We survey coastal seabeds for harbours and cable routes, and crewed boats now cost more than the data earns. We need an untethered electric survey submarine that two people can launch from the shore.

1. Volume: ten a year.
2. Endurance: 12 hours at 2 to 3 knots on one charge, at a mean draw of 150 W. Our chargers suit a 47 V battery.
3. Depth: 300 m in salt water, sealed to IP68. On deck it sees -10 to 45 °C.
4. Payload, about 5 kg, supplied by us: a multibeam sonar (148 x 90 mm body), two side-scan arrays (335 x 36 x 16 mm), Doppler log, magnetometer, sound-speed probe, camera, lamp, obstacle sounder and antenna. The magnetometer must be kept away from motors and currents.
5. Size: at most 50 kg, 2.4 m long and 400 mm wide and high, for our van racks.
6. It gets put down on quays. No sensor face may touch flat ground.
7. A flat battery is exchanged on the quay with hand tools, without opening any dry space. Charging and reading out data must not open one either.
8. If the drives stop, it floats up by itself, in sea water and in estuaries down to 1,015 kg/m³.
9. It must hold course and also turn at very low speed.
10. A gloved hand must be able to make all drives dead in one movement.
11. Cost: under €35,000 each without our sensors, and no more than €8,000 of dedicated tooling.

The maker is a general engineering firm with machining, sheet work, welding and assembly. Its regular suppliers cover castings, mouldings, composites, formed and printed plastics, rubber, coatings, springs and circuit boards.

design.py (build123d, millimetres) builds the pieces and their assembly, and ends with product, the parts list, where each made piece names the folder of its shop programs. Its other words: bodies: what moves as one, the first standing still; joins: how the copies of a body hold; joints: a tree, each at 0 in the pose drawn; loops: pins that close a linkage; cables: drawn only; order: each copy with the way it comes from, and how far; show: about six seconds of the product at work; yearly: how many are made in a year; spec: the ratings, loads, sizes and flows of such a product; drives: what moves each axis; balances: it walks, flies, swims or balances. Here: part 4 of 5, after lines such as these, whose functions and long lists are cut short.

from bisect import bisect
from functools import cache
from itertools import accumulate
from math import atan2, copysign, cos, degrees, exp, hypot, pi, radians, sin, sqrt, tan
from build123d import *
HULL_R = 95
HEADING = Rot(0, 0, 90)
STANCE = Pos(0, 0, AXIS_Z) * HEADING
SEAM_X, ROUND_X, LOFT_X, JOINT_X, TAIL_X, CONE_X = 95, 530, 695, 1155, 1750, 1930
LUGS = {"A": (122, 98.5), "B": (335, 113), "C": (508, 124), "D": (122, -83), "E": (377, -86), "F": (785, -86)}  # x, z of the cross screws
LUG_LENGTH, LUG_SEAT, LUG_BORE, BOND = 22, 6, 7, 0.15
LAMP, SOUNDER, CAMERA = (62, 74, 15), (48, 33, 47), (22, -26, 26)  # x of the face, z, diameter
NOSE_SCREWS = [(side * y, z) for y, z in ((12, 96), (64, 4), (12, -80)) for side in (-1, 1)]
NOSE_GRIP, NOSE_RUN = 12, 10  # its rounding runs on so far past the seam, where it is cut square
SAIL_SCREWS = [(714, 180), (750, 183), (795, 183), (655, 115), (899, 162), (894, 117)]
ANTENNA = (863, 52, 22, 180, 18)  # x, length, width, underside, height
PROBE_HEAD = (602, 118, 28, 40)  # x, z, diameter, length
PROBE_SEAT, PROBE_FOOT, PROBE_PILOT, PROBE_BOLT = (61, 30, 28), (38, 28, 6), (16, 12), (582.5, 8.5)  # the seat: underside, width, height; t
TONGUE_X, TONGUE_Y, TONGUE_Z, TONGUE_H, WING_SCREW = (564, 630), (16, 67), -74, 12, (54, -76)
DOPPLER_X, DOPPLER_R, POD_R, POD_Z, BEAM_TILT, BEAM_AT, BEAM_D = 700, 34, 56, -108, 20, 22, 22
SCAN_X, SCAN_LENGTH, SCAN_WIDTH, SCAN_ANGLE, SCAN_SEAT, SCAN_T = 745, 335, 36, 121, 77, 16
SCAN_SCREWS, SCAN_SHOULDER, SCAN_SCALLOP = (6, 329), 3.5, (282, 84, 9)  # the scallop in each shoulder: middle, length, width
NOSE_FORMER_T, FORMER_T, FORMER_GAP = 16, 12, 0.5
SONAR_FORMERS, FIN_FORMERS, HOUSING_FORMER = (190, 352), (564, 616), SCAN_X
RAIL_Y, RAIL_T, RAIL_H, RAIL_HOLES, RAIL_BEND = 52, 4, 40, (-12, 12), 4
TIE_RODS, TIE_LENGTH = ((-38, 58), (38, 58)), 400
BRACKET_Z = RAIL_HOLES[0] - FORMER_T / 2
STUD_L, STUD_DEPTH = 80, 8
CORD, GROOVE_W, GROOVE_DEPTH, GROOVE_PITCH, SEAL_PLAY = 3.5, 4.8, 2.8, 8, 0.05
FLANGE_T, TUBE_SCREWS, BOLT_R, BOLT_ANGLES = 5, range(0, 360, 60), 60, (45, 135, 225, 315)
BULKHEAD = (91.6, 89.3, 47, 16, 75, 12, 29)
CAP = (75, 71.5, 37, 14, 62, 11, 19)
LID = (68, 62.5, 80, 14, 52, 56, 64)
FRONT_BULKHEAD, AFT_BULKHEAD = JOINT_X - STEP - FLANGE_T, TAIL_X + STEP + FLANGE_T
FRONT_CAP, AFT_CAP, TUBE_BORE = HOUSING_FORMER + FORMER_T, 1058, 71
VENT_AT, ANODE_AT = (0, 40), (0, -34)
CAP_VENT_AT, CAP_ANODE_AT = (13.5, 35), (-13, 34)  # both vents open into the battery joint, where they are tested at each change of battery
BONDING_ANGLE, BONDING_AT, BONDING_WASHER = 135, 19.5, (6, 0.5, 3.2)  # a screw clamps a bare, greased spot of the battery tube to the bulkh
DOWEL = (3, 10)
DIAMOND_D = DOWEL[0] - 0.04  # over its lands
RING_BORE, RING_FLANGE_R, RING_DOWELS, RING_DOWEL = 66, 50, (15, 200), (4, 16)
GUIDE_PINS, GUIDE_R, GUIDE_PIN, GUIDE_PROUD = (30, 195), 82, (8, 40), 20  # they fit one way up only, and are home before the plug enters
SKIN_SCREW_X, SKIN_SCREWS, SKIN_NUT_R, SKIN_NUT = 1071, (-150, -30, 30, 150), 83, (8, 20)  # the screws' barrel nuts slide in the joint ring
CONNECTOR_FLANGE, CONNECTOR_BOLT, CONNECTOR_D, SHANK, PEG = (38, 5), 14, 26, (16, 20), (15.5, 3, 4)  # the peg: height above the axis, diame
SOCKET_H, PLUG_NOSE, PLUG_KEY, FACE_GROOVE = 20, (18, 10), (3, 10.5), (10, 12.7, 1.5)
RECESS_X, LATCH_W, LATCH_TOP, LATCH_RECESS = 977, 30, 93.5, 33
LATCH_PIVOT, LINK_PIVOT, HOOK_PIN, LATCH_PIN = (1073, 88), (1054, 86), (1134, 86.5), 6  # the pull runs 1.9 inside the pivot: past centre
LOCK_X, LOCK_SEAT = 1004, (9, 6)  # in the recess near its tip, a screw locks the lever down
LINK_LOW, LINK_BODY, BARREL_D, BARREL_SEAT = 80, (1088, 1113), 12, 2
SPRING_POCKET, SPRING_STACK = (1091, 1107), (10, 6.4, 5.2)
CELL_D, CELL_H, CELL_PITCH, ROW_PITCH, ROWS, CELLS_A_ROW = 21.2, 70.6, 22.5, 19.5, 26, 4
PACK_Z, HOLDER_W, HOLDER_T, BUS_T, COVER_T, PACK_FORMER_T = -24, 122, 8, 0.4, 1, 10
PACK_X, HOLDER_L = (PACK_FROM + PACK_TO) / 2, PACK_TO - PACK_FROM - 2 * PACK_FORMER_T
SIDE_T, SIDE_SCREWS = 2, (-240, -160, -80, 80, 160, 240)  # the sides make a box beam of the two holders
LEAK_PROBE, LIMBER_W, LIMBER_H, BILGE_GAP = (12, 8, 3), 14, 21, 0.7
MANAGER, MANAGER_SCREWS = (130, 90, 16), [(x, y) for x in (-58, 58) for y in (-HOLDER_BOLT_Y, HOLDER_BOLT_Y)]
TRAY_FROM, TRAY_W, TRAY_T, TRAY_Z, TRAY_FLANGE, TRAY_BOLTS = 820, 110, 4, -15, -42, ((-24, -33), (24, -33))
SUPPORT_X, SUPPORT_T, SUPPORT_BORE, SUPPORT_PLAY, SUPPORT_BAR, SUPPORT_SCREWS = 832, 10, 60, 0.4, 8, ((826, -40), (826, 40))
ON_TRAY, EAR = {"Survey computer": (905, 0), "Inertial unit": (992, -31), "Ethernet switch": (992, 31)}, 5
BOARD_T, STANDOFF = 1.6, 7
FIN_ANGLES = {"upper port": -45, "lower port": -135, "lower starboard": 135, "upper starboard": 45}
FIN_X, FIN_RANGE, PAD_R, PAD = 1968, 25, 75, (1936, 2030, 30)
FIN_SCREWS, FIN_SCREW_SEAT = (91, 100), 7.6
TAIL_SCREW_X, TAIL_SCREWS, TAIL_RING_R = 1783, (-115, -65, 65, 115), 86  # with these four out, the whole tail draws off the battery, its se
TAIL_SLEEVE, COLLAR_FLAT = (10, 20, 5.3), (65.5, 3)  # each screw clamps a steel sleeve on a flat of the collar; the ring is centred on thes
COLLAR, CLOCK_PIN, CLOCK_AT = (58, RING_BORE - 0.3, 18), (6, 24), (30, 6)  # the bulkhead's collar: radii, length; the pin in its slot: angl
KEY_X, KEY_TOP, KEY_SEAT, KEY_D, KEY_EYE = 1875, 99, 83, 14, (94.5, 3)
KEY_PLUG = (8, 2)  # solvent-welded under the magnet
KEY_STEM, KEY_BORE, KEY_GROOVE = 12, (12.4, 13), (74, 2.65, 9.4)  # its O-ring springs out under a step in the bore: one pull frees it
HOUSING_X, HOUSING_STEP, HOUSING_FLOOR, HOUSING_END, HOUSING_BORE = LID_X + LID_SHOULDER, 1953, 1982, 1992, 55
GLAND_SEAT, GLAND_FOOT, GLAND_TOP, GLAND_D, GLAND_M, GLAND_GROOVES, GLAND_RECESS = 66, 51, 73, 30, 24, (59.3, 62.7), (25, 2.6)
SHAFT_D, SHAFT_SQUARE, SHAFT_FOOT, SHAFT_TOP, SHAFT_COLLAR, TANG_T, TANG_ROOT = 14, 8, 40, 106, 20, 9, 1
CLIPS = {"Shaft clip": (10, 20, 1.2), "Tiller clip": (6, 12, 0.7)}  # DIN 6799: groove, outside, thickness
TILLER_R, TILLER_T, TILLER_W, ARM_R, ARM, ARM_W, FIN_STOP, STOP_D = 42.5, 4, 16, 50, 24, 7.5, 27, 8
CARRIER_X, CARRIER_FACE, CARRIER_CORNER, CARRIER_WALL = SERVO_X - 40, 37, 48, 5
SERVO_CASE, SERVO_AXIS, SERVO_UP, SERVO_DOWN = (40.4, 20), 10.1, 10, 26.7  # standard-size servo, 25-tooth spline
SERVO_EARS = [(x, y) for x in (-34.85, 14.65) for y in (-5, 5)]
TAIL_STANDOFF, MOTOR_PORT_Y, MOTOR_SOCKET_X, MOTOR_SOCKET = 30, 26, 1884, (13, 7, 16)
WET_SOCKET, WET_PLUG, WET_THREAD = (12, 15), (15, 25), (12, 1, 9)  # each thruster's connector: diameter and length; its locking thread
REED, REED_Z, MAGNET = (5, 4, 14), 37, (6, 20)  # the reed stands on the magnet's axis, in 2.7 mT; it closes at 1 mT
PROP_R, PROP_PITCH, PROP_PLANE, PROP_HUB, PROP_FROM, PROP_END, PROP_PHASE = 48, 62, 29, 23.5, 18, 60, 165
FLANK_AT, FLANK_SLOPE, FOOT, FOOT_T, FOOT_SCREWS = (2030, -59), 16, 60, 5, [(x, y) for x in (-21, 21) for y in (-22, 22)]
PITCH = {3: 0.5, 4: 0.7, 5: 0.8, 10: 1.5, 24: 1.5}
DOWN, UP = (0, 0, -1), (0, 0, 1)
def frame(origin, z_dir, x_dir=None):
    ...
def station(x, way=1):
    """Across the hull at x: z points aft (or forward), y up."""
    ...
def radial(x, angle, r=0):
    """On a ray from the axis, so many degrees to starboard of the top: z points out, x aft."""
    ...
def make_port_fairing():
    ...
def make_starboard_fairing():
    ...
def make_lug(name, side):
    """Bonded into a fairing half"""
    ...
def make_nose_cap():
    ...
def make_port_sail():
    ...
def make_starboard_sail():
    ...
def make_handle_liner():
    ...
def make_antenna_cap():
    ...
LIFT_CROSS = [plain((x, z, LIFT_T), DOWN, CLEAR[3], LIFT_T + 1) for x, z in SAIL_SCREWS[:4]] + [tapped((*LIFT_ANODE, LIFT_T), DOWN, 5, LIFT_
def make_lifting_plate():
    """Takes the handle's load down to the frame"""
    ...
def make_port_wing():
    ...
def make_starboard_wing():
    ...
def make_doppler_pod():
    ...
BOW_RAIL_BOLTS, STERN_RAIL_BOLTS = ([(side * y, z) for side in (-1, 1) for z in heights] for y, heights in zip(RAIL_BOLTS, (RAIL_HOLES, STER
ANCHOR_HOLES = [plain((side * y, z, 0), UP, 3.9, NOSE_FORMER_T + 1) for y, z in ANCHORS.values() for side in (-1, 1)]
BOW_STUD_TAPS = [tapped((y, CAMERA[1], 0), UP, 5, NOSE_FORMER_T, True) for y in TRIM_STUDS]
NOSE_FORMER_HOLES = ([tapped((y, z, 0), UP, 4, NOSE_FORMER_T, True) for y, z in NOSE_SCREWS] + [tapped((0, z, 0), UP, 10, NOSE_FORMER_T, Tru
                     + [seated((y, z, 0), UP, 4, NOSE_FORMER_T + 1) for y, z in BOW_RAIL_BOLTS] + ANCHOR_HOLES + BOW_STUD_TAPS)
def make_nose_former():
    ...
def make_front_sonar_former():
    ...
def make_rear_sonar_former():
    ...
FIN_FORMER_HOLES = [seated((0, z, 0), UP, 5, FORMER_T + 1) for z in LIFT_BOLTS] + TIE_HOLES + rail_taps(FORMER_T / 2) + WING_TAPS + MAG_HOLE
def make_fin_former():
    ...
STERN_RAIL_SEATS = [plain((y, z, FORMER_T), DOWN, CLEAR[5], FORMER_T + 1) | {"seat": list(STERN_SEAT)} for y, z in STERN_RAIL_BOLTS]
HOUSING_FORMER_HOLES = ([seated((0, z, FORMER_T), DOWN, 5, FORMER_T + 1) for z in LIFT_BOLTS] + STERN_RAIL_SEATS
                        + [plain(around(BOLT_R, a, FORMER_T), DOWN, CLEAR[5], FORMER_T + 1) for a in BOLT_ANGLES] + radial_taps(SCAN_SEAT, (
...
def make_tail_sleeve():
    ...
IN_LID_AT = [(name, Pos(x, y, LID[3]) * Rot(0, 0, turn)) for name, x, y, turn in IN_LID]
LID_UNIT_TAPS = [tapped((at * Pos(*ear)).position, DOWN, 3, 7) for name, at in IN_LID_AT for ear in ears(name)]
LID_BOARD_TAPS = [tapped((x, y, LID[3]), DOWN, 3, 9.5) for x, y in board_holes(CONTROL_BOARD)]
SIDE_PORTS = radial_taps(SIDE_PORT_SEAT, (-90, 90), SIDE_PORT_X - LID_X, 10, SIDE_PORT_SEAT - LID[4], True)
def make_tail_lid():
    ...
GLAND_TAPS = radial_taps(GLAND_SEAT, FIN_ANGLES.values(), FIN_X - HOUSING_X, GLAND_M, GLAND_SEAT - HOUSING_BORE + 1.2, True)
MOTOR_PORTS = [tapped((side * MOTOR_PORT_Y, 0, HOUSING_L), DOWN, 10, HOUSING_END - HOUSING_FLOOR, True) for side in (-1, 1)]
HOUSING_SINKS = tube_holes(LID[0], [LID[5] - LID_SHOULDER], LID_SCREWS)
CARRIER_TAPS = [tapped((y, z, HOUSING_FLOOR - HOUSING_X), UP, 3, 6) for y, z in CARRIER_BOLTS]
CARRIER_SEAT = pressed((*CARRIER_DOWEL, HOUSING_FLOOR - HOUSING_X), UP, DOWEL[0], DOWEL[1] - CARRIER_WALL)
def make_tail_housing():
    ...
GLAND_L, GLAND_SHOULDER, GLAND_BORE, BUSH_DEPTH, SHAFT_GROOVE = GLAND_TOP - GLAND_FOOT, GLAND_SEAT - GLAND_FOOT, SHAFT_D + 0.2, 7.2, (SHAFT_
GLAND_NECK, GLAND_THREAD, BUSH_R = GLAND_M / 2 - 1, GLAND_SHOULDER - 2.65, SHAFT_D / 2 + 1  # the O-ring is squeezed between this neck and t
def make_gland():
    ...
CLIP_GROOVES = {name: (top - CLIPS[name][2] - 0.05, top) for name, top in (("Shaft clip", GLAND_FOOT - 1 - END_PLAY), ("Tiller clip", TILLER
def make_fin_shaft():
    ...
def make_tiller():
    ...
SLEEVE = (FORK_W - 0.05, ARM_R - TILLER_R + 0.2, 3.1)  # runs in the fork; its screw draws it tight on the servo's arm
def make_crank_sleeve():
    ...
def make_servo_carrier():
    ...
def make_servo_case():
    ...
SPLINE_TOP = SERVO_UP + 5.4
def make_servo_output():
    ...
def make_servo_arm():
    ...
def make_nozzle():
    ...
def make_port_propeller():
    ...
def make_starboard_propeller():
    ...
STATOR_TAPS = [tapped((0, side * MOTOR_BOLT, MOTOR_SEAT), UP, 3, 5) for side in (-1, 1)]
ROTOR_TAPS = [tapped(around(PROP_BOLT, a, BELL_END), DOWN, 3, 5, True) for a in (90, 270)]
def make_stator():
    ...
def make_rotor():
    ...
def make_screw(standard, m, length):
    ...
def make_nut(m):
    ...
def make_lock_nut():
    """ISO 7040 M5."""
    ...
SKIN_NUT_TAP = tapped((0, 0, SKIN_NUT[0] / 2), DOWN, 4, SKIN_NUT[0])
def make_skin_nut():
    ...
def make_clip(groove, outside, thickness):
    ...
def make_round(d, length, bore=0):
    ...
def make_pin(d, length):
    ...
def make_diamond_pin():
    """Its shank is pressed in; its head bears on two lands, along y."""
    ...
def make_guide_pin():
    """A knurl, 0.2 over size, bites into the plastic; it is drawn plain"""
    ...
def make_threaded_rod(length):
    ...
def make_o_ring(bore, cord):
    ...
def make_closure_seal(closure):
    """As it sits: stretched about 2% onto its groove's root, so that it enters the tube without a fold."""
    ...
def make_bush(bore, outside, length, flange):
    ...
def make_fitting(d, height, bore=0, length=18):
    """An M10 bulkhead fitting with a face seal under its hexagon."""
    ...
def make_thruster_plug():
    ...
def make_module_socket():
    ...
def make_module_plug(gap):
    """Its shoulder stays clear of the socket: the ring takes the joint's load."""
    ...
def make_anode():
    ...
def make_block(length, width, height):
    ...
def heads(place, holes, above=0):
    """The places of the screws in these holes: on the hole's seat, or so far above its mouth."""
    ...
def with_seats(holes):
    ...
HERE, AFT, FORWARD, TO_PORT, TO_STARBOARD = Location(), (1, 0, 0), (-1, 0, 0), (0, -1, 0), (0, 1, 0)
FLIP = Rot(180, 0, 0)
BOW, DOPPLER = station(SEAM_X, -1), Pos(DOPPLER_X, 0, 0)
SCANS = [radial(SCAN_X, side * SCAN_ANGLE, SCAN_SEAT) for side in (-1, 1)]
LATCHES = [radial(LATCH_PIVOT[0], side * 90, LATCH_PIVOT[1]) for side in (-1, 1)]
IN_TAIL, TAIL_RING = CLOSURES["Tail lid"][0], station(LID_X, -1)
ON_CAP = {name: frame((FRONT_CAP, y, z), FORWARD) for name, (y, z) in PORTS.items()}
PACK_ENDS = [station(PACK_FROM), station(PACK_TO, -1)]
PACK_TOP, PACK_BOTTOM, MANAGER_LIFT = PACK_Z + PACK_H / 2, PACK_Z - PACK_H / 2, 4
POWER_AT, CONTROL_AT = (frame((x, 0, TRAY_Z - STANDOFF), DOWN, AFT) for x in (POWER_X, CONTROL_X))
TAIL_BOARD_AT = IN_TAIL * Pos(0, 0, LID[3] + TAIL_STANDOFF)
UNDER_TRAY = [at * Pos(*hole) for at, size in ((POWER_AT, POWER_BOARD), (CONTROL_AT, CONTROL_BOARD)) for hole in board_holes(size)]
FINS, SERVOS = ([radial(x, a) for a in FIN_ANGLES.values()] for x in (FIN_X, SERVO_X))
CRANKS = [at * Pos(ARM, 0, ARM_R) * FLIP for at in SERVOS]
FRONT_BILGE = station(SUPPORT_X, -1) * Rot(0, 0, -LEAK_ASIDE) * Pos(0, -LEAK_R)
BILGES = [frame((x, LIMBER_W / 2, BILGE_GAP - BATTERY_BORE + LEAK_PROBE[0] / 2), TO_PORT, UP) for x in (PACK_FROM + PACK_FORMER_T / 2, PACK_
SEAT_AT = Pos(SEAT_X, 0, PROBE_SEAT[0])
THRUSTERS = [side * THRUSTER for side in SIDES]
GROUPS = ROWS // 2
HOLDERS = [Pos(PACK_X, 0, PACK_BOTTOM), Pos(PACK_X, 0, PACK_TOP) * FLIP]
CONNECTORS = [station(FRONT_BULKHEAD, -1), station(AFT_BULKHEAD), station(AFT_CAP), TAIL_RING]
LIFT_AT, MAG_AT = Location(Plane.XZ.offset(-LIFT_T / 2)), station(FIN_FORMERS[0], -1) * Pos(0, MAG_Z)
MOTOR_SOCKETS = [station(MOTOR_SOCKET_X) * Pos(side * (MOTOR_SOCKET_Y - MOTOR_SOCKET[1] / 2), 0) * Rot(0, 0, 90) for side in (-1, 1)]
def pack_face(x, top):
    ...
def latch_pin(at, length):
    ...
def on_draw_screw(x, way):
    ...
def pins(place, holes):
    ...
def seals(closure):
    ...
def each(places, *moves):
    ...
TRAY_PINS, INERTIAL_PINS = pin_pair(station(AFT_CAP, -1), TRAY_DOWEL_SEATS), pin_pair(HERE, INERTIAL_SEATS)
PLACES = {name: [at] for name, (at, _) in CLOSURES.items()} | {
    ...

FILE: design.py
    "Bow rail screw": heads(station(SEAM_X), with_seats(NOSE_FORMER_HOLES)), "Anchor screw": heads(station(SEAM_X), ANCHOR_HOLES),
    "Stern rail screw": heads(station(HOUSING_FORMER), STERN_RAIL_SEATS), "Stern rail nut": [frame((RAIL_TO - RAIL_T, y, z), FORWARD, UP) for y, z in STERN_RAIL_BOLTS],
    "Magnetometer screw": heads(MAG_AT, MAG_TAPS, FORMER_T),
    "Probe seat": [SEAT_AT], "Seat screw": heads(station(FIN_FORMERS[0]), with_seats(FIN_FORMER_HOLES)), "Probe screw": heads(SEAT_AT, PROBE_TAPS, PROBE_FOOT[2]),
    "Lifting screw": heads(station(FIN_FORMERS[1]), with_seats(FIN_FORMER_HOLES)) + heads(station(HOUSING_FORMER), HOUSING_FORMER_HOLES[:2]),
    "Lamp": [BOW * Pos(0, LAMP[1])], "Sounder": [BOW * Pos(0, SOUNDER[1])], "Camera": [BOW * Pos(0, CAMERA[1])], "Camera lens": [BOW * Pos(0, CAMERA[1])],
    "Multibeam": [HERE], "Magnetometer": [MAG_AT], "Sound-speed probe": [HERE], "Antenna": [Pos(ANTENNA[0], 0, ANTENNA[3])],
    "Probe mirror": [frame((PROBE_HEAD[0], side * (PROBE_HEAD[3] / 2 - 3), PROBE_HEAD[1]), (0, side, 0)) for side in (-1, 1)],
    "Doppler log": [DOPPLER], "Doppler bracket": [DOPPLER * Pos(0, 0, BRACKET_Z) * Rot(0, 0, 90)], "Doppler screw": heads(DOPPLER, DOPPLER_TAPS[:4], FORMER_T),
    "Side-scan array": SCANS, "Side-scan screw": each(SCANS, *(Pos(x, 0, SCAN_T - 4.5) for x in SCAN_SCREWS)),
    # skin of the forebody
    **{f"{side} {name}": [HERE] for side in ("Port", "Starboard") for name in ("fairing", "sail", "wing", *(f"lug {k}" for k in LUGS))},
    "Nose cap": [HERE], "Handle liner": [HERE], "Antenna cap": [HERE], "Doppler pod": [DOPPLER], "Pod screw": [DOPPLER * frame((0, 0, POD_Z), DOWN)],
    "Nose screw": [frame((SEAM_X - NOSE_GRIP, y, z), FORWARD) for y, z in NOSE_SCREWS],
    "Lug screw": [frame((x, -LUG_SEAT, z), TO_PORT) for x, z in LUGS.values()], "Lug nut": [frame((x, LUG_SEAT, z), TO_STARBOARD, AFT) for x, z in LUGS.values()],
    "Sail screw": [frame((x, -LUG_SEAT - 2, z), TO_PORT) for x, z in SAIL_SCREWS], "Sail nut": [frame((x, LUG_SEAT + 2, z), TO_STARBOARD, AFT) for x, z in SAIL_SCREWS],
    "Skin screw": [radial(SKIN_SCREW_X, a, HULL_R - 0.15) for a in SKIN_SCREWS], "Skin nut": [radial(SKIN_SCREW_X, a, SKIN_NUT_R) for a in SKIN_SCREWS],
    "Wing screw": [frame((x + FORMER_T / 2, side * WING_SCREW[0], WING_SCREW[1]), DOWN) for side in (-1, 1) for x in FIN_FORMERS],
    # electronics housing
    "Electronics tube": [station(FRONT_CAP + FLANGE_T)], "Cap seal": seals(CAP), "Cap screw": heads(station(FRONT_CAP + FLANGE_T), ELECTRONICS_TUBE_HOLES),
    "Housing screw": heads(station(FRONT_CAP), face_taps(BOLT_R), FORMER_T), "Joint ring screw": heads(station(AFT_CAP, -1), face_taps(BOLT_R), FORMER_T),
    "Penetrator": [at for name, at in ON_CAP.items() if name != "depth"], "Depth sensor": [ON_CAP["depth"]],
    "Vent plug": [*heads(station(AFT_CAP, -1), [CAP_VENT]), station(FRONT_BULKHEAD, -1) * Pos(*VENT_AT), *heads(IN_TAIL, SIDE_PORTS[1:])], "Charging port": heads(IN_TAIL, SIDE_PORTS[:1]),
    "Tray": [HERE], "Tray screw": heads(station(AFT_CAP, -1), TRAY_TAPS, TRAY_T),
    "Tray support": [station(SUPPORT_X)], "Support ring": [station(SUPPORT_X + SUPPORT_T / 2)], "Support screw": heads(HERE, SUPPORT_TAPS, SUPPORT_BAR),
    "Dowel": [TRAY_PINS[0], INERTIAL_PINS[0], *pins(station(HOUSING_X), [CARRIER_SEAT])], "Diamond pin": [TRAY_PINS[1], INERTIAL_PINS[1]],
    **{name: [Pos(x, y, TRAY_Z + TRAY_T)] for name, (x, y) in ON_TRAY.items()}, "Unit screw": heads(HERE, TRAY_UNIT_TAPS, 3),
    "Power board": [POWER_AT], "Control board": [CONTROL_AT, TAIL_BOARD_AT], "Board spacer": each(UNDER_TRAY, Pos(0, 0, -STANDOFF)), "Board screw": each(UNDER_TRAY, Pos(0, 0, BOARD_T)),
    "Leak probe": [FRONT_BILGE, *BILGES, IN_TAIL * Pos(0, -57, LID[2])],
    # the joint to the battery
    "Joint ring": [station(AFT_CAP)], "Guide pin": pins(station(AFT_CAP), RING_PINS), "Clock pin": pins(TAIL_RING, [CLOCK_SEAT]),
    "Ring dowel": pins(station(AFT_CAP, -1), dowel_seats(BOLT_R)) + pins(IN_TAIL, dowel_seats(BOLT_R - 5)) + pins(station(FRONT_CAP), dowel_seats(BOLT_R)),
    "Module socket": CONNECTORS[:2], "Front plug": CONNECTORS[2:3], "Tail plug": CONNECTORS[3:], "Connector seal": each(CONNECTORS, Pos(0, 0, FACE_GROOVE[2] / 2)),
    "Connector screw": each(CONNECTORS, *(Pos(*hole["at"][:2], CONNECTOR_FLANGE[1]) for hole in CONNECTOR_TAPS)),
    "Latch base": LATCHES, "Latch lever": LATCHES, "Latch link": LATCHES, "Keeper": LATCHES,
    "Lever pin": latch_pin(LATCH_PIVOT, 16), "Latch link pin": latch_pin(LINK_PIVOT, LATCH_W), "Hook pin": each(LATCHES, frame(on_latch(*HOOK_PIN), TO_STARBOARD, AFT)),
    "Draw screw": on_draw_screw(HOOK_PIN[0] + BARREL_D / 2 - BARREL_SEAT, AFT), "Latch spring": on_draw_screw(SPRING_X, AFT), "Draw nut": on_draw_screw(SPRING_X, FORWARD),
    **{name: [at for latch in LATCHES for at in heads(latch, holes)] for name, holes in (("Latch screw", BASE_HOLES), ("Keeper screw", KEEPER_HOLES), ("Lock screw", [LOCK_HOLE]))},
    # battery
    "Battery tube": [station(FRONT_BULKHEAD + FLANGE_T)], "Bulkhead seal": seals(BULKHEAD),
    "Bulkhead screw": heads(station(FRONT_BULKHEAD), SHEAR_TAPS) + heads(station(AFT_BULKHEAD, -1), SHEAR_TAPS),
    "Bonding washer": heads(station(FRONT_BULKHEAD + FLANGE_T), [BONDING_HOLE]), "Bonding screw": heads(station(FRONT_BULKHEAD + FLANGE_T), [BONDING_HOLE], BONDING_WASHER[1]),
    "Anode": [*(at * Pos(-y, z) for at, (y, z) in zip(CONNECTORS, (ANODE_AT, ANODE_AT, CAP_ANODE_AT, ANODE_AT))),
              *(at for side in SIDES for at in heads(side, RAIL_TAPS[-1:])), *heads(LIFT_AT, LIFT_CROSS[-1:])],
    "Cell holder": HOLDERS[:1], "Upper cell holder": HOLDERS[1:], "Pack former": PACK_ENDS,
    "Pack side": [frame((PACK_X, side * HOLDER_W / 2, PACK_Z), (0, side, 0), AFT) for side in (-1, 1)],
    "Pack side screw": [at for holder in HOLDERS for at in heads(holder, HOLDER_SIDE_TAPS, SIDE_T)],
    "Cell": [Pos(PACK_X + x, y, PACK_Z) * Rot(k // (2 * CELLS_A_ROW) % 2 * 180, 0, 0) for k, (x, y) in enumerate(CELLS)],
    **{name: [pack_face(row_x(2 * g + 1.5), top) for g in range(top, GROUPS - 1, 2)] for top, name in enumerate(("Bus plate", "Upper bus plate"))},
    "Terminal plate": [pack_face(TERMINAL_X, 0)], "Upper terminal plate": [pack_face(-TERMINAL_X, 1) * Rot(0, 0, 180)],
    "Pack cover": [Pos(PACK_X, 0, PACK_TOP + BUS_T), Pos(PACK_X, 0, PACK_BOTTOM - BUS_T) * FLIP],
    "Holder screw": [at for end in PACK_ENDS for at in heads(end, PACK_FORMER_HOLES[:4])], "Pack screw": heads(station(FRONT_BULKHEAD), PACK_TAPS, PACK_FORMER_T),
    "Battery manager": [Pos(PACK_X, 0, PACK_TOP + MANAGER_LIFT)], "Manager spacer": [Pos(PACK_X + x, y, PACK_TOP) for x, y in MANAGER_SCREWS],
    "Manager screw": [Pos(PACK_X + x, y, PACK_TOP + MANAGER_LIFT + 2) for x, y in MANAGER_SCREWS],
    # inside the tail
    "Tail ring": [TAIL_RING], "Tail sleeve": [radial(TAIL_SCREW_X, a, COLLAR_FLAT[0]) for a in TAIL_SCREWS], "Lid screw": heads(IN_TAIL, face_taps(BOLT_R - 5), FORMER_T),
    "Tail housing": [station(HOUSING_X)], "Lid seal": seals(LID), "Tail housing screw": heads(station(HOUSING_X), HOUSING_SINKS),
    **{unit: [IN_TAIL * at for name, at in IN_LID_AT if name == unit] for unit in ("Motor driver", "Servo supply", "Fuse block")}, "Driver screw": heads(IN_TAIL, LID_UNIT_TAPS, 3),
    "Tail board spacer": heads(IN_TAIL, LID_BOARD_TAPS), "Tail board screw": heads(IN_TAIL, LID_BOARD_TAPS, TAIL_STANDOFF + BOARD_T),
    "Servo carrier": [HERE], "Carrier screw": heads(station(HOUSING_X), CARRIER_TAPS, CARRIER_WALL), "Reed switch": [Pos(KEY_X, 0, REED_Z)], "Motor socket": MOTOR_SOCKETS,
    "Thruster socket": heads(station(HOUSING_X), MOTOR_PORTS), "Thruster plug": heads(station(HOUSING_X), MOTOR_PORTS, WET_SOCKET[1] - WET_THREAD[2]),
    **{name: each(SERVOS, Pos(0, 0, CARRIER_FACE)) for name in ("Servo case", "Servo output", "Servo arm")},
    "Servo screw": each(SERVOS, *(Pos(x, y, CARRIER_FACE + 2.5) for x, y in SERVO_EARS)), "Arm screw": each(SERVOS, Pos(0, 0, ARM_R + TILLER_T)),
    "Tiller": each(FINS, Pos(0, 0, TILLER_R)), "Crank sleeve": CRANKS, "Crank screw": each(CRANKS, Pos(0, 0, SLEEVE[1])),
    "Fin shaft": FINS, **{name: each(FINS, Pos(0, 0, groove[0])) for name, groove in CLIP_GROOVES.items()}, "Gland": each(FINS, Pos(0, 0, GLAND_FOOT)),
    "Gland bush": each(FINS, Pos(0, 0, GLAND_FOOT) * FLIP, Pos(0, 0, GLAND_TOP)),
    "Shaft seal": each(FINS, *(Pos(0, 0, r + SHAFT_GROOVE[1] / 2) for r in GLAND_GROOVES)), "Gland seal": each(FINS, Pos(0, 0, GLAND_SEAT - GLAND_RECESS[1] / 2)),
    # skin of the tail, fins and thrusters
    "Tail fairing": [HERE], "Tail screw": [radial(TAIL_SCREW_X, a, TAIL_SCREW_SEAT) for a in TAIL_SCREWS], "Hatch": list(SIDES), "Hatch screw": each(SIDES, HATCH_SEAT),
    "Key": [Pos(KEY_X, 0, KEY_FOOT)], "Key plug": [Pos(KEY_X, 0, KEY_FOOT)], "Key magnet": [Pos(KEY_X, 0, KEY_FOOT + KEY_PLUG[1])],
    "Key ring": [Pos(KEY_X, 0, KEY_GROOVE[0] + KEY_GROOVE[1] / 2)], "Tail cone": [HERE], "Cone screw": CONE_SEATS,
    "Upper fin": FINS[::3], "Lower fin": FINS[1:3], "Fin screw": each(FINS, *(frame((0, FIN_SCREW_SEAT, r), TO_STARBOARD) for r in FIN_SCREWS)),
    "Nozzle": THRUSTERS, "Thruster stator": THRUSTERS, "Thruster rotor": THRUSTERS, "Port propeller": THRUSTERS[:1], "Starboard propeller": THRUSTERS[1:],
    "Foot screw": each(SIDES, *(FLANK * Pos(x, y, FOOT_T) for x, y in FOOT_SCREWS)),
    "Stator screw": [at for t in THRUSTERS for at in heads(t, STATOR_TAPS, 8)], "Propeller screw": [at for t in THRUSTERS for at in heads(t, ROTOR_TAPS, 8)],
}
SCREWS = {
    "ISO4762": {"Bow rail screw": (4, 16), "Magnetometer screw": (4, 20), "Seat screw": (5, 16), "Probe screw": (4, 20), "Lifting screw": (5, 16),
                "Doppler screw": (4, 20), "Side-scan screw": (4, 20), "Nose screw": (4, 25), "Lug screw": (3, 16), "Sail screw": (3, 20), "Wing screw": (4, 20),
                "Housing screw": (5, 20), "Joint ring screw": (5, 20), "Tray screw": (4, 10), "Unit screw": (3, 6), "Board screw": (3, 12), "Pack screw": (4, 20),
                "Connector screw": (4, 12), "Latch screw": (5, 20), "Keeper screw": (5, 20), "Draw screw": (5, 45), "Lock screw": (4, 12), "Bulkhead screw": (4, 8),
                "Manager screw": (3, 12), "Lid screw": (5, 20), "Driver screw": (3, 8), "Tail board screw": (3, 40), "Carrier screw": (3, 10),
                "Support screw": (3, 12), "Tail screw": (5, 30), "Stator screw": (3, 12), "Propeller screw": (3, 12)},
    "ISO10642": {"Pod screw": (4, 12), "Skin screw": (4, 16), "Cap screw": (4, 10),
                 "Holder screw": (4, 20), "Tail housing screw": (4, 10), "Hatch screw": (4, 16), "Cone screw": (4, 12), "Fin screw": (3, 14)},
    "ISO7380": {"Rail screw": (4, 16), "Stern rail screw": (5, 16), "Arm screw": (3, 6), "Crank screw": (3, 12), "Bonding screw": (3, 8), "Pack side screw": (3, 8)},
    "TAPPING": {"Servo screw": (2.9, 9.5), "Foot screw": (3.5, 16), "Anchor screw": (3.5, 32)},
}
SCREW = {name: (standard, *size) for standard, sizes in SCREWS.items() for name, size in sizes.items()}
O_RINGS = {"Cap seal": (135, CORD), "Bulkhead seal": (170, CORD), "Lid seal": (117, CORD), "Shaft seal": (SHAFT_D, 1.5), "Gland seal": (GLAND_M - 2, 2),
           "Connector seal": (2 * FACE_GROOVE[0], 2), "Key ring": (9, 2), "Support ring": (136, CORD)}
SPACERS = {"Board spacer": STANDOFF, "Manager spacer": MANAGER_LIFT, "Tail board spacer": TAIL_STANDOFF}
DOWELS = {"Lever pin": (LATCH_PIN, 16), "Latch link pin": (LATCH_PIN, LATCH_W), "Ring dowel": RING_DOWEL, "Clock pin": CLOCK_PIN, "Dowel": DOWEL}
RODS = {"Tie rod": TIE_LENGTH, "Trim stud": STUD_L}
BUSHES = {"Gland bush": (SHAFT_D, 2 * BUSH_R, 8, 22)}
FITTINGS = {"Penetrator": (13, 14, 6.4), "Depth sensor": (12, 9), "Vent plug": (14, 11), "Charging port": (14, 13), "Thruster socket": WET_SOCKET}


def placed(name, piece):
    return [at * piece for at in PLACES[name]]


def screws(name):
    return placed(name, make_screw(*SCREW[name]))


if __name__ == "__main__":
    assembly = Compound(children=[
        *placed("Front cap", make_front_cap()),  # Front cap
        *placed("Aft cap", make_aft_cap()),  # Aft cap
        *placed("Front bulkhead", make_front_bulkhead()),  # Front bulkhead
        *placed("Aft bulkhead", make_aft_bulkhead()),  # Aft bulkhead
        *placed("Tail lid", make_tail_lid()),  # Tail lid
        *placed("Nose former", make_nose_former()),  # Nose former
        *placed("Front sonar former", make_front_sonar_former()),  # Front sonar former
        *placed("Rear sonar former", make_rear_sonar_former()),  # Rear sonar former
        *placed("Fin former", make_fin_former()),  # Fin former
        *placed("Housing former", make_housing_former()),  # Housing former
        *placed("Rail", make_rail()),  # Rail
        *placed("Lifting plate", make_lifting_plate()),  # Lifting plate
        *placed("Bow float", make_bow_float()),  # Bow float
        *placed("Mid float", make_mid_float()),  # Mid float
        *placed("Saddle float", make_saddle_float()),  # Saddle float
        *placed("Tail float", make_tail_float()),  # Tail float
        *placed("Cone float", make_cone_float()),  # Cone float
        *placed("Neck float", make_neck_float()),  # Neck float
        *placed("Ring float", make_ring_float()),  # Ring float
        *placed("Bay float", make_bay_float()),  # Bay float
        *placed("Rail float", make_rail_float()),  # Rail float
        *placed("Sleeve float", make_sleeve_float()),  # Sleeve float
        *placed("Trim float", make_trim_float()),  # Trim float
        *placed("Trim weight", make_trim_weight()),  # Trim weight
        *placed("Trim shim", make_trim_shim()),  # Trim shim
        *placed("Trim stud", make_threaded_rod(STUD_L)),  # Trim stud
        *placed("Trim nut", make_lock_nut()),  # Trim nut
        *placed("Tie rod", make_threaded_rod(TIE_LENGTH)),  # Tie rod
        *placed("Tie nut", make_nut(5)),  # Tie nut
        *screws("Rail screw"),  # Rail screw
        *screws("Bow rail screw"),  # Bow rail screw
        *screws("Stern rail screw"),  # Stern rail screw
        *placed("Stern rail nut", make_nut(5)),  # Stern rail nut
        *screws("Magnetometer screw"),  # Magnetometer screw
        *placed("Probe seat", make_probe_seat()),  # Probe seat
        *screws("Seat screw"),  # Seat screw
        *screws("Probe screw"),  # Probe screw
        *screws("Lifting screw"),  # Lifting screw
        *placed("Lamp", make_lamp()),  # Lamp
        *placed("Sounder", make_sounder()),  # Sounder
        *placed("Camera", make_camera()),  # Camera
        *placed("Camera lens", make_camera_lens()),  # Camera lens
        *placed("Multibeam", make_multibeam()),  # Multibeam
        *placed("Magnetometer", make_magnetometer()),  # Magnetometer
        *placed("Sound-speed probe", make_probe()),  # Sound-speed probe
        *placed("Antenna", make_antenna()),  # Antenna
        *placed("Probe mirror", make_probe_mirror()),  # Probe mirror
        *placed("Doppler log", make_doppler_log()),  # Doppler log
        *placed("Doppler bracket", make_doppler_bracket()),  # Doppler bracket
        *screws("Doppler screw"),  # Doppler screw
        *placed("Side-scan array", make_side_scan()),  # Side-scan array
        *screws("Side-scan screw"),  # Side-scan screw
        *placed("Port fairing", make_port_fairing()),  # Port fairing
        *placed("Port sail", make_port_sail()),  # Port sail
        *placed("Port wing", make_port_wing()),  # Port wing
        *placed("Port lug A", make_lug("A", -1)),  # Port lug A
        *placed("Port lug B", make_lug("B", -1)),  # Port lug B
        *placed("Port lug C", make_lug("C", -1)),  # Port lug C
        *placed("Port lug D", make_lug("D", -1)),  # Port lug D
        *placed("Port lug E", make_lug("E", -1)),  # Port lug E
        *placed("Port lug F", make_lug("F", -1)),  # Port lug F
        *placed("Starboard fairing", make_starboard_fairing()),  # Starboard fairing
        *placed("Starboard sail", make_starboard_sail()),  # Starboard sail
        *placed("Starboard wing", make_starboard_wing()),  # Starboard wing
        *placed("Starboard lug A", make_lug("A", 1)),  # Starboard lug A
        *placed("Starboard lug B", make_lug("B", 1)),  # Starboard lug B
        *placed("Starboard lug C", make_lug("C", 1)),  # Starboard lug C
        *placed("Starboard lug D", make_lug("D", 1)),  # Starboard lug D
        *placed("Starboard lug E", make_lug("E", 1)),  # Starboard lug E
        *placed("Starboard lug F", make_lug("F", 1)),  # Starboard lug F
        *placed("Nose cap", make_nose_cap()),  # Nose cap
        *placed("Handle liner", make_handle_liner()),  # Handle liner
        *placed("Antenna cap", make_antenna_cap()),  # Antenna cap
        *placed("Doppler pod", make_doppler_pod()),  # Doppler pod
        *screws("Pod screw"),  # Pod screw
        *screws("Nose screw"),  # Nose screw
        *screws("Lug screw"),  # Lug screw
        *placed("Lug nut", make_nut(3)),  # Lug nut
        *screws("Sail screw"),  # Sail screw
        *placed("Sail nut", make_nut(3)),  # Sail nut
        *screws("Skin screw"),  # Skin screw
        *placed("Skin nut", make_skin_nut()),  # Skin nut
        *screws("Anchor screw"),  # Anchor screw
        *screws("Wing screw"),  # Wing screw
        *placed("Electronics tube", make_electronics_tube()),  # Electronics tube
        *placed("Cap seal", make_closure_seal(CAP)),  # Cap seal
        *screws("Cap screw"),  # Cap screw
        *screws("Housing screw"),  # Housing screw
        *screws("Joint ring screw"),  # Joint ring screw
        *placed("Penetrator", make_fitting(*FITTINGS["Penetrator"])),  # Penetrator
        *placed("Depth sensor", make_fitting(*FITTINGS["Depth sensor"])),  # Depth sensor
        *placed("Vent plug", make_fitting(*FITTINGS["Vent plug"])),  # Vent plug
        *placed("Charging port", make_fitting(*FITTINGS["Charging port"])),  # Charging port
        *placed("Tray", make_tray()),  # Tray
        *screws("Tray screw"),  # Tray screw
        *placed("Tray support", make_tray_support()),  # Tray support
        *placed("Support ring", make_o_ring(*O_RINGS["Support ring"])),  # Support ring
        *screws("Support screw"),  # Support screw
        *placed("Dowel", make_pin(*DOWELS["Dowel"])),  # Dowel
        *placed("Diamond pin", make_diamond_pin()),  # Diamond pin
        *placed("Survey computer", make_unit("Survey computer")),  # Survey computer
        *placed("Inertial unit", make_unit("Inertial unit")),  # Inertial unit
        *placed("Ethernet switch", make_unit("Ethernet switch")),  # Ethernet switch
        *screws("Unit screw"),  # Unit screw
        *placed("Power board", make_power_board()),  # Power board
        *placed("Control board", make_control_board()),  # Control board
        *placed("Board spacer", make_round(6, SPACERS["Board spacer"], 3.2)),  # Board spacer
        *screws("Board screw"),  # Board screw
        *placed("Leak probe", make_block(*LEAK_PROBE)),  # Leak probe
        *placed("Joint ring", make_joint_ring()),  # Joint ring
        *placed("Ring dowel", make_pin(*DOWELS["Ring dowel"])),  # Ring dowel
        *placed("Clock pin", make_pin(*DOWELS["Clock pin"])),  # Clock pin
        *placed("Guide pin", make_guide_pin()),  # Guide pin
        *placed("Front plug", make_module_plug(RING_L)),  # Front plug
        *placed("Tail plug", make_module_plug(TAIL_RING_L)),  # Tail plug
        *placed("Module socket", make_module_socket()),  # Module socket
        *placed("Connector seal", make_o_ring(*O_RINGS["Connector seal"])),  # Connector seal
        *screws("Connector screw"),  # Connector screw
        *placed("Latch base", make_latch_base()),  # Latch base
        *placed("Latch lever", make_latch_lever()),  # Latch lever
        *placed("Latch link", make_latch_link()),  # Latch link
        *placed("Keeper", make_keeper()),  # Keeper
        *placed("Lever pin", make_pin(*DOWELS["Lever pin"])),  # Lever pin
        *placed("Latch link pin", make_pin(*DOWELS["Latch link pin"])),  # Latch link pin
        *placed("Hook pin", make_hook_pin()),  # Hook pin
        *screws("Draw screw"),  # Draw screw
        *placed("Latch spring", make_round(*SPRING_STACK)),  # Latch spring
        *placed("Draw nut", make_lock_nut()),  # Draw nut
        *screws("Lock screw"),  # Lock screw
        *screws("Latch screw"),  # Latch screw
        *screws("Keeper screw"),  # Keeper screw
        *placed("Battery tube", make_battery_tube()),  # Battery tube
        *placed("Bulkhead seal", make_closure_seal(BULKHEAD)),  # Bulkhead seal
        *screws("Bulkhead screw"),  # Bulkhead screw
        *placed("Bonding washer", make_round(*BONDING_WASHER)),  # Bonding washer
        *screws("Bonding screw"),  # Bonding screw
        *placed("Anode", make_anode()),  # Anode
        *placed("Cell holder", make_cell_holder()),  # Cell holder

        *placed("Upper cell holder", make_upper_cell_holder()),  # Upper cell holder
        *placed("Pack former", make_pack_former()),  # Pack former
        *placed("Pack side", make_pack_side()),  # Pack side
        *screws("Pack side screw"),  # Pack side screw
        *placed("Cell", make_cell()),  # Cell
        *placed("Bus plate", make_bus_plate()),  # Bus plate
        *placed("Upper bus plate", make_upper_bus_plate()),  # Upper bus plate
        *placed("Terminal plate", make_terminal_plate()),  # Terminal plate
        *placed("Upper terminal plate", make_upper_terminal_plate()),  # Upper terminal plate
        *placed("Pack cover", make_pack_cover()),  # Pack cover
        *screws("Holder screw"),  # Holder screw
        *screws("Pack screw"),  # Pack screw
        *placed("Battery manager", make_battery_manager()),  # Battery manager
        *placed("Manager spacer", make_round(6, SPACERS["Manager spacer"], 3.2)),  # Manager spacer
        *screws("Manager screw"),  # Manager screw
        *placed("Tail ring", make_tail_ring()),  # Tail ring
        *placed("Tail sleeve", make_tail_sleeve()),  # Tail sleeve
        *screws("Lid screw"),  # Lid screw
        *placed("Tail housing", make_tail_housing()),  # Tail housing
        *placed("Lid seal", make_closure_seal(LID)),  # Lid seal
        *screws("Tail housing screw"),  # Tail housing screw
        *placed("Motor driver", make_unit("Motor driver")),  # Motor driver
        *placed("Servo supply", make_unit("Servo supply")),  # Servo supply
        *placed("Fuse block", make_unit("Fuse block")),  # Fuse block
        *placed("Motor socket", make_motor_socket()),  # Motor socket
        *placed("Thruster socket", make_fitting(*FITTINGS["Thruster socket"])),  # Thruster socket
        *placed("Thruster plug", make_thruster_plug()),  # Thruster plug
        *screws("Driver screw"),  # Driver screw
        *placed("Tail board spacer", make_round(6, SPACERS["Tail board spacer"], 3.2)),  # Tail board spacer
        *screws("Tail board screw"),  # Tail board screw
        *placed("Servo carrier", make_servo_carrier()),  # Servo carrier
        *screws("Carrier screw"),  # Carrier screw
        *placed("Reed switch", make_block(*REED)),  # Reed switch
        *placed("Servo case", make_servo_case()),  # Servo case
        *placed("Servo output", make_servo_output()),  # Servo output
        *placed("Servo arm", make_servo_arm()),  # Servo arm
        *screws("Servo screw"),  # Servo screw
        *screws("Arm screw"),  # Arm screw
        *placed("Tiller", make_tiller()),  # Tiller
        *placed("Crank sleeve", make_crank_sleeve()),  # Crank sleeve
        *screws("Crank screw"),  # Crank screw
        *placed("Fin shaft", make_fin_shaft()),  # Fin shaft
        *placed("Shaft clip", make_clip(*CLIPS["Shaft clip"])),  # Shaft clip
        *placed("Tiller clip", make_clip(*CLIPS["Tiller clip"])),  # Tiller clip
        *placed("Gland", make_gland()),  # Gland
        *placed("Gland bush", make_bush(*BUSHES["Gland bush"])),  # Gland bush
        *placed("Shaft seal", make_o_ring(*O_RINGS["Shaft seal"])),  # Shaft seal
        *placed("Gland seal", make_o_ring(*O_RINGS["Gland seal"])),  # Gland seal
        *placed("Tail fairing", make_tail_fairing()),  # Tail fairing
        *screws("Tail screw"),  # Tail screw
        *placed("Hatch", make_hatch()),  # Hatch
        *screws("Hatch screw"),  # Hatch screw
        *placed("Key", make_key()),  # Key
        *placed("Key magnet", make_round(*MAGNET)),  # Key magnet
        *placed("Key plug", make_key_plug()),  # Key plug
        *placed("Key ring", make_o_ring(*O_RINGS["Key ring"])),  # Key ring
        *placed("Tail cone", make_tail_cone()),  # Tail cone
        *screws("Cone screw"),  # Cone screw
        *placed("Upper fin", make_tail_fin()),  # Upper fin
        *placed("Lower fin", make_tail_fin()),  # Lower fin
        *screws("Fin screw"),  # Fin screw
        *placed("Nozzle", make_nozzle()),  # Nozzle
        *placed("Thruster stator", make_stator()),  # Thruster stator
        *placed("Thruster rotor", make_rotor()),  # Thruster rotor
        *placed("Port propeller", make_port_propeller()),  # Port propeller
        *placed("Starboard propeller", make_starboard_propeller()),  # Starboard propeller
        *screws("Foot screw"),  # Foot screw
        *screws("Stator screw"),  # Stator screw
        *screws("Propeller screw"),  # Propeller screw
    ])
    assembly.location = STANCE


# ================================================================ product
WHITE, TEAL, NAVY, BLACK = "#f1f1ee", "#45d3c4", "#252a4a", "black plastic"
ALUMINIUM, SHEET, STAINLESS, ACETAL = "aluminium 6061-T6", "aluminium 5052-H32", "stainless steel 316", "acetal (POM)"
ANODISED = "dark grey anodised aluminium"
MADE = {
    ("ASA", f"{WHITE} plastic"): ["Port fairing", "Starboard fairing"],
    ("resin", f"{WHITE} paint"): ["Nose cap", "Port sail", "Starboard sail"],
    ("resin", "clear"): ["Antenna cap"],
    ("resin", f"{NAVY} paint"): ["Tail fairing", "Hatch"],
    ("PA12", f"{WHITE} paint"): ["Port wing", "Starboard wing", "Doppler pod"],
    ("PA12", f"{TEAL} paint"): ["Handle liner", "Upper fin", "Port propeller", "Starboard propeller"],
    ("PA12", f"{NAVY} paint"): ["Tail cone", "Lower fin", "Nozzle"],
    ("PA12", "grey plastic"): ["Servo carrier", "Tray support", *(f"{side} lug {k}" for side in ("Port", "Starboard") for k in LUGS)],
    (ACETAL, BLACK): ["Nose former", "Front sonar former", "Rear sonar former", "Fin former", "Housing former", "Doppler bracket", "Probe seat", "Joint ring", "Tail ring"],
    ("ABS V0", BLACK): ["Cell holder", "Upper cell holder", "Pack former", "Pack side", "Pack cover"],
    ("ASA", f"{TEAL} plastic"): ["Key", "Key plug"],
    ("foam", "yellow foam"): [f"{place} float" for place in ("Bow", "Mid", "Bay", "Rail", "Saddle", "Ring", "Trim", "Neck", "Sleeve", "Tail", "Cone")],
    (ALUMINIUM, ANODISED): ["Front cap", "Aft cap", "Electronics tube", "Front bulkhead", "Aft bulkhead", "Tail lid", "Tail housing", "Lifting plate", "Gland"],
    (ALUMINIUM, f"{NAVY} paint"): ["Battery tube"],
    (ALUMINIUM, f"{TEAL} anodised aluminium"): ["Latch base", "Latch lever", "Latch link", "Keeper"],
    (SHEET, ANODISED): ["Rail"],
    (SHEET, "aluminium"): ["Tray"],
    (STAINLESS, "stainless steel"): ["Trim weight", "Trim shim", "Hook pin", "Fin shaft", "Tiller", "Tail sleeve"],
    ("brass C360", "brass"): ["Crank sleeve"],
    ("steel DC01", "steel"): ["Bus plate", "Upper bus plate", "Terminal plate", "Upper terminal plate"],  # bought as nickel-plated battery strip
    ("FR4", "green plastic"): ["Power board", "Control board"],
}


def thread(d, pitch, start, along, length, male=False):
    return {"male": male, "d": d, "pitch": pitch, "from": list(start), "to": list(Vector(start) + Vector(along) * length)}


def taps(holes):
    return [thread(h["tap"], h["pitch"], h["at"], h["along"], h["tap_depth"]) for h in holes]


def studded(length, m=10):
    return [thread(m, PITCH[m], (0, 0, 0), DOWN, length, True)]


def bought(name, finish, material, grams, threads=()):
    return {"bought": name, "finish": finish, "material": material, "grams": grams} | ({"threads": threads} if threads else {})


SERVO, MOTOR = "hobby servo standard 65 g, digital, 270 deg, 3.2 N m", "flooded brushless outrunner motor 42 mm, 48 V 250 W, 3000 rpm, with polymer bearings and a potted lead"
CAMERA_UNIT, PROBE_UNIT = "subsea camera 12 V 3 W, 300 m", "sound-speed probe 12 V 0.5 W, 300 m"
CONTACTS = "3 x 20 A and 8 signal contacts, keyed"
pieces = {name: {"folder": name.lower().replace(" ", "_"), "material": material, "finish": finish} for (material, finish), names in MADE.items() for name in names}
pieces["Upper fin"]["folder"] = pieces["Lower fin"]["folder"] = "tail_fin"
pieces["Gland"]["threads"] = [thread(GLAND_M, PITCH[GLAND_M], (0, 0, 0), UP, GLAND_THREAD, True)]
pieces["Tail housing"]["threads"] = taps(GLAND_TAPS)
pieces["Nose former"]["threads"], pieces["Aft cap"]["threads"] = taps(BOW_STUD_TAPS), taps(MID_STUD_TAPS)
# Machine screws and studs are A4 with a nylon locking patch, which is not drawn
pieces |= {name: {"bought": f"{standard} {'M' * (standard != 'TAPPING')}{m}x{length}", "material": STAINLESS, "finish": "stainless steel"} for name, (standard, m, length) in SCREW.items()}
pieces |= {name: {"bought": size, "material": STAINLESS, "finish": "stainless steel"} for name, size in {
    "Tie nut": "ISO4032 M5", "Stern rail nut": "ISO4032 M5", "Lug nut": "ISO4032 M3", "Sail nut": "ISO4032 M3", "Trim nut": "ISO7040 M5", "Draw nut": "ISO7040 M5",
    **{name: f"DIN6799 {groove}" for name, (groove, _, _) in CLIPS.items()},
    **{name: f"ROD M5x{length}" for name, length in RODS.items()}, **{name: f"ISO2338 {d}x{length}" for name, (d, length) in DOWELS.items()}}.items()}
pieces |= {name: {"bought": f"ORING {bore}x{cord}", "material": "rubber NBR", "finish": "black rubber"} for name, (bore, cord) in O_RINGS.items()}
pieces |= {name: bought(f"round spacer M3 x {length}, bore 3.2, outside 6, nylon", "natural white nylon", "pa6", round(0.023 * length, 2)) for name, length in SPACERS.items()}
pieces |= {name: bought(f"flanged plain bush {d} x {outside:g} x {length}, flange {flange}, acetal with PTFE, for use under water", "dark grey plastic", ACETAL, round(0.05 * d, 2))
           for name, (d, outside, length, flange) in BUSHES.items()}
pieces |= {
    "Key magnet": {"bought": f"MAGNET {MAGNET[0]}x{MAGNET[1]}"},
    "Lamp": bought("subsea LED lamp 12 V 6 W, 300 m", BLACK, "aluminium", 25, studded(14)),
    "Sounder": bought("obstacle sounder 500 kHz, 24 V 2 W, 300 m", "#77787a plastic", "polyurethane", 140, studded(14)),
    "Camera": bought(CAMERA_UNIT, BLACK, "aluminium", 120, studded(14)),
    "Camera lens": bought(CAMERA_UNIT, "#1d2440 glass", "glass", 4),
    "Multibeam": bought("multibeam echosounder 400 kHz, 24 V 40 W, 300 m", BLACK, "aluminium and polyurethane", 2900, taps(SONAR_TAPS)),
    "Doppler log": bought("Doppler velocity log 1 MHz, four beams, 24 V 4 W, 300 m", BLACK, "aluminium and polyurethane", 600, taps(DOPPLER_TAPS)),
    "Magnetometer": bought("magnetometer 12 V 2 W, 300 m", "grey plastic", "acetal", 160, taps(MAG_TAPS)),
    "Sound-speed probe": bought(PROBE_UNIT, BLACK, "acetal", 150),
    "Probe mirror": bought(PROBE_UNIT, "stainless steel", STAINLESS, 2.5),
    "Side-scan array": bought("side-scan transducer 450 kHz, 300 m", BLACK, "polyurethane", 380),
    "Antenna": bought("potted GNSS, satellite and Wi-Fi antenna with strobe and beacon cell, 5 V 2 W", "light grey plastic", "polyurethane", 40),
    "Depth sensor": bought("pressure sensor 50 bar, 3.3 V, M10 with face seal", "stainless steel", STAINLESS, 22, studded(18)),
    "Penetrator": bought("cable penetrator M10 with face seal, 300 m", "red anodised aluminium", "aluminium", 8, studded(18)),
    "Vent plug": bought("vent and relief plug M10 with face seal", "blue anodised aluminium", "aluminium", 10, studded(18)),
    "Charging port": bought("capped wet connector M10, charge and Ethernet, 55 V 8 A", BLACK, "rubber and brass", 25, studded(18)),
    "Module socket": bought(f"wet-mate flange socket, {CONTACTS}", BLACK, "rubber and brass", 75),
    "Front plug": bought(f"wet-mate flange plug, {CONTACTS}, floating nose, long", BLACK, "rubber and brass", 120),
    "Tail plug": bought(f"wet-mate flange plug, {CONTACTS}, floating nose, short", BLACK, "rubber and brass", 75),
    "Motor socket": bought("keyed double-ended cable socket, 3 x 15 A", "yellow plastic", "pa6", 2),
    "Thruster socket": bought("subsea bulkhead socket M10 with face seal and dry tail, 3 x 10 A, keyed, 300 m", "stainless steel", STAINLESS, 20,
                              [*studded(18), thread(*WET_THREAD[:2], (0, 0, WET_SOCKET[1]), DOWN, WET_THREAD[2], True)]),
    "Thruster plug": bought("subsea cable plug with locking sleeve, moulded on its lead, 3 x 10 A, keyed, 300 m", BLACK, "polyurethane and brass", 8,
                            [thread(*WET_THREAD[:2], (0, 0, 0), UP, WET_THREAD[2])]),
    "Bonding washer": bought("serrated lock washer DIN 6798 A3.2, A4", "stainless steel", STAINLESS, 0.1),
    "Fuse block": bought("fuse block 58 V with three blade fuses, 7.5 A, 7.5 A and 3 A", BLACK, "pa6", 14),
    "Guide pin": bought(f"bullet-nosed locating pin {GUIDE_PIN[0]} x {GUIDE_PIN[1]}, A4, knurled at one end", "stainless steel", STAINLESS, 15),
    "Diamond pin": bought(f"diamond locating pin {DOWEL[0]} x {DOWEL[1]}, A4, shank m6, head {DIAMOND_D:g}", "stainless steel", STAINLESS, 0.45),
    "Skin nut": bought(f"cross dowel barrel nut M4, {SKIN_NUT[0]} x {SKIN_NUT[1]}, slotted, A4", "stainless steel", STAINLESS, 7, taps([SKIN_NUT_TAP])),
    # Four sets of three nested discs, drawn as one tube
    "Latch spring": bought("stack of 12 disc springs DIN 2093 A10, stainless, free length 7.0, 830 N at 6.4", "stainless steel", "stainless spring steel", 2.7),
    "Anode": bought("zinc button anode 24 x 10 with M5 stud", "zinc", "zinc", 28, studded(7.5, 5)),
    "Survey computer": bought("fanless survey computer 24 V 20 W with sonar interfaces, sensor supplies and 2 TB store", "black anodised aluminium", "aluminium", 480),
    "Inertial unit": bought("inertial navigation unit 5 V 1 W", "orange anodised aluminium", "aluminium", 55),
    "Ethernet switch": bought("Ethernet switch 5 V 1 W", "grey plastic", "aluminium", 30),
    "Motor driver": bought("brushless motor driver 60 V 10 A", "blue anodised aluminium", "aluminium", 22),
    "Servo supply": bought("step-down converter 60 V to 7.4 V 10 A", "black anodised aluminium", "aluminium", 24),
    "Battery manager": bought("BMS, 13S lithium-ion protection module 54.6 V 20 A with thermistor, fuse, two contactors and a separate charge input with 10 A fuse and diode", "black anodised aluminium", "aluminium", 320),
    "Cell": bought("lithium-ion cell 21700, 3.6 V 5 Ah", "#4f86c6 plastic", "nickel-plated steel", 69),
    "Leak probe": bought("leak probe 3.3 V", "blue plastic", "plastic", 1),
    "Reed switch": bought("reed switch 60 V 0.5 A, 10 AT, potted", BLACK, "plastic", 1),
    "Servo case": bought(SERVO, BLACK, "pa6, glass-filled", 63.8),
    "Servo output": bought(SERVO, "brass", "brass", 1.2, [thread(3, PITCH[3], (0, 0, SPLINE_TOP), DOWN, 5.2)]),
    "Servo arm": bought("servo arm, 25 teeth, 24 mm, aluminium", "red anodised aluminium", "aluminium", 2.5, [thread(3, PITCH[3], (ARM, 0, ARM_R - CARRIER_FACE), UP, TILLER_T)]),
    "Thruster stator": bought(MOTOR, BLACK, "steel and copper in epoxy", 105, taps(STATOR_TAPS)),
    "Thruster rotor": bought(MOTOR, BLACK, "stainless steel", 80, [thread(3, PITCH[3], h["at"], DOWN, 5) for h in ROTOR_TAPS]),
}


def standing(at):
    """A place of the hull's frame, on the floor."""
    return list((STANCE * (at if isinstance(at, Location) else Pos(Vector(at)))).position)


def headed(way):
    """A direction of the hull's frame, on the floor."""
    return [round(v, 6) for v in (HEADING * Pos(Vector(way))).position]


def copies(name, *numbers):
    return [f"{name}-{k}" for k in numbers or range(1, len(PLACES[name]) + 1)]


def hinge(name, on, at, **more):
    return {"name": name, "type": "hinge", "on": on, "moves": name, "at": standing(at), "axis": headed(at.z_axis.direction)} | more


UNLOCKED = 360 * 26  # the lock screw is then out of its lever
bodies, joints, loops, drives = {"hull": []}, [], [], []
joins = [[f"{side} lug {k}-1", f"{side} fairing-1", "glue"] for side in ("Port", "Starboard") for k in LUGS]
joins += [[a, b, "glue"] for a, b in (("Antenna-1", "Antenna cap-1"), ("Handle liner-1", "Port sail-1"), ("Reed switch-1", "Servo carrier-1"),
                                      ("Leak probe-1", "Tray support-1"), ("Leak probe-2", "Pack former-1"), ("Leak probe-3", "Pack former-2"), ("Leak probe-4", "Tail lid-1"))]
joins += [[pin, "Joint ring-1", "press"] for pin in copies("Guide pin")] + [["Key magnet-1", "Key-1", "glue"], ["Key plug-1", "Key-1", "glue"]]
joins += [[pin, closure, "press"] for pin, closure in zip(copies("Ring dowel"), ["Aft cap-1"] * 2 + ["Tail lid-1"] * 2 + ["Front cap-1"] * 2)]
joins += [[pin, seat, "press"] for name in ("Dowel", "Diamond pin") for pin, seat in zip(copies(name), ("Aft cap-1", "Tray-1", "Tail housing-1"))]
joins += [["Clock pin-1", "Tail ring-1", "press"]]
joins += [[copy, on, "glue"] for name, on in {"Saddle float": "Electronics tube-1", "Neck float": "Tail lid-1", "Sleeve float": "Tail housing-1",
                                              "Tail float": "Tail housing-1", "Cone float": "Tail float-1", "Motor socket": "Servo carrier-1"}.items() for copy in copies(name)]
joins += [[block, rail, "glue"] for name in ("Bow float", "Bay float", "Rail float") for block, rail in zip(copies(name), copies("Rail") * 2)]
joins += [["Trim float-2", "Tail lid-1", "glue"], ["Ring float-1", "Joint ring-1", "press"]]
joins += [[cell, holder, "glue"] for cell in copies("Cell") for holder in ("Cell holder-1", "Upper cell holder-1")]
# Each group of eight cells is laser-welded to the plates at its two ends; the welds carry only current.
PLATES = ["Upper terminal plate-1", *(plate for pair in zip(copies("Bus plate"), copies("Upper bus plate")) for plate in pair), "Terminal plate-1"]
joins += [[cell, PLATES[k // (2 * CELLS_A_ROW) + end], "weld"] for k, cell in enumerate(copies("Cell")) for end in (0, 1)]
joins += [[f"Pack cover-{k % 2 + 1}", plate, "glue"] for k, plate in enumerate(PLATES)]

for k, (name, blade) in enumerate(zip(FIN_ANGLES, ("Upper fin-1", "Lower fin-1", "Lower fin-2", "Upper fin-2")), 1):
    fin, servo = f"{name} fin", f"{name} servo"
    bodies |= {fin: [blade, *copies("Fin screw", 2 * k - 1, 2 * k), *(f"{part}-{k}" for part in ("Fin shaft", "Shaft clip", "Tiller", "Tiller clip"))],
               servo: [f"{part}-{k}" for part in ("Servo output", "Servo arm", "Arm screw", "Crank sleeve", "Crank screw")]}
    joints += [hinge(fin, "hull", FINS[k - 1] * Pos(0, 0, GLAND_FOOT + 3), range=[-FIN_RANGE, FIN_RANGE]), hinge(servo, "hull", SERVOS[k - 1] * Pos(0, 0, CARRIER_FACE + SERVO_UP + 1))]
    loops.append({"between": [fin, servo], "type": "slot", "at": standing(SERVOS[k - 1] * Pos(ARM, 0, TILLER_R + TILLER_T / 2)), "axis": joints[-1]["axis"], "along": headed(AFT)})
    drives.append({"joint": fin, "by": [f"Servo case-{k}", f"Servo output-{k}"], "rated": 1.1, "peak": 3.2, "speed": 60, "brake": False})
    joins += [[bush, f"Gland-{k}", "press"] for bush in copies("Gland bush", 2 * k - 1, 2 * k)]

for k, side in enumerate(("port", "starboard"), 1):
    propeller, lever, link, lock = (f"{side} {part}" for part in ("propeller", "latch", "latch link", "lock screw"))
    bodies |= {propeller: [f"{side.title()} propeller-1", f"Thruster rotor-{k}", *copies("Propeller screw", 2 * k - 1, 2 * k)],
               lever: [f"Latch lever-{k}", f"Lever pin-{k}"], lock: [f"Lock screw-{k}"],
               link: [f"{part}-{k}" for part in ("Latch link", "Latch link pin", "Hook pin", "Draw screw", "Latch spring", "Draw nut")]}
    pivot, knee, hook = (LATCHES[k - 1] * LATCH_ORIGIN * frame((x, 0, r), TO_STARBOARD) for x, r in (LATCH_PIVOT, LINK_PIVOT, HOOK_PIN))
    joints += [hinge(propeller, "hull", THRUSTERS[k - 1] * Pos(0, 0, PROP_FROM)),
               hinge(lock, "hull", LATCHES[k - 1] * Pos(on_latch(LOCK_X, HEEL)), type="screw", pitch=PITCH[4], range=[0, UNLOCKED], comes_out=True),
               hinge(lever, "hull", pivot, range=[0, 55], after={lock: UNLOCKED}, holds_by=[f"Hook pin-{k}", f"Keeper-{k}"]), hinge(link, lever, knee)]
    # The hook pin backs out of the keeper, and the link is then lifted off by hand
    loops.append({"between": ["hull", link], "type": "slot", "at": standing(hook), "axis": joints[-1]["axis"], "along": headed(AFT)})
    drives.append({"joint": propeller, "by": [f"Thruster stator-{k}", f"Thruster rotor-{k}"], "rated": 0.32, "peak": 0.8, "speed": 18000, "brake": False})
    joins += [[f"Lever pin-{k}", f"Latch lever-{k}", "press"], [f"Latch link pin-{k}", f"Latch link-{k}", "press"]]

bodies["key"] = ["Key-1", "Key magnet-1", "Key plug-1", "Key ring-1"]
joints.append(hinge("key", "hull", Pos(KEY_X, 0, KEY_GROOVE[0]), type="slide", range=[0, KEY_L], comes_out=True, holds_by=["Key ring-1", "Tail fairing-1"]))


def bring(names, way, travel=None):
    """One step: from a direction, or without a travel along a path of moves."""
    return {"put": names} | ({"from": headed(way), "travel": travel} if travel else {"path": [headed(move) for move in way]})


def put(name, *numbers, way=1, travel=50):
    """Steps that put these copies in: from a direction, or along each one's own z (1) or against it (-1)."""
    steps = {}
    for copy in copies(name, *numbers):
        along = PLACES[name][int(copy.rpartition("-")[2]) - 1].z_axis.direction * way if way in (1, -1) else way
        steps.setdefault(tuple(round(v, 5) for v in along), []).append(copy)
    return [bring(names, along, travel) for along, names in steps.items()]


def stack(name, **how):
    return [step for k in range(1, len(PLACES[name]) + 1) for step in put(name, k, **how)]


def group(name, steps, way, travel=None):
    """Built aside, then put in as one."""
    return [{"group": name, "steps": steps}, bring([f"@{name}"], way, travel)]


def latch_steps(k):
    return group(f"latch {k}", [*put("Latch base", k), *put("Latch lever", k), *put("Lever pin", k)], LATCHES[k - 1].z_axis.direction, 60)


def hook_steps(k):
    """The link's hook goes in behind the keeper, and forward under its horns."""
    out = LATCHES[k - 1].z_axis.direction
    link = [*put("Latch link", k), *put("Latch spring", k, way=-out), *put("Draw nut", k, way=-out), *put("Hook pin", k, way=AFT), *put("Draw screw", k)]
    return [*group(f"latch link {k}", link, [(2, 0, 0), out * 40]), *put("Latch link pin", k, way=UP), *put("Lock screw", k)]


def connector_steps(k, name, *number):
    """The half at the k-th of the connectors' places, with its seal and screws."""
    half = [*put(name, *number), *put("Connector seal", k, way=-1)]
    return [*group(f"connector {k}", half, CONNECTORS[k - 1].z_axis.direction, 50), *put("Connector screw", *range(4 * k - 3, 4 * k + 1))]


def fin_drive_steps(k):
    out = FINS[k - 1].z_axis.direction
    crank = [*put("Servo arm", k), *put("Crank sleeve", k), *put("Crank screw", k)]
    return [bring([f"Servo case-{k}", f"Servo output-{k}"], out, 50), *put("Servo screw", *range(4 * k - 3, 4 * k + 1)), *group(f"crank {k}", crank, out, 30), *put("Arm screw", k)]


def fin_steps(k):
    """The tiller goes on in plain sight, while the housing is empty."""
    out = FINS[k - 1].z_axis.direction
    gland = [*put("Gland", k), *put("Shaft seal", 2 * k - 1), *put("Shaft seal", 2 * k), *put("Gland bush", 2 * k - 1, 2 * k), *put("Gland seal", k, way=-1),
             *put("Fin shaft", k), *put("Shaft clip", k, way=FORWARD)]
    return [*group(f"gland {k}", gland, out, 70), bring([f"Tiller-{k}"], [out * -9, (-250, 0, 0)]), *put("Tiller clip", k, way=FORWARD, travel=250)]


def thruster_steps(k):
    side, pair = ("Port", "Starboard")[k - 1], (2 * k - 1, 2 * k)
    thruster = [*put("Nozzle", k), bring([f"Thruster stator-{k}", f"Thruster rotor-{k}"], THRUSTERS[k - 1].z_axis.direction, 60),
                *put("Stator screw", *pair), *put(f"{side} propeller"), *put("Propeller screw", *pair)]
    return [*group(f"thruster {k}", thruster, (SIDES[k - 1] * FLANK).z_axis.direction, 80), *put("Foot screw", *range(4 * k - 3, 4 * k + 1), travel=20)]
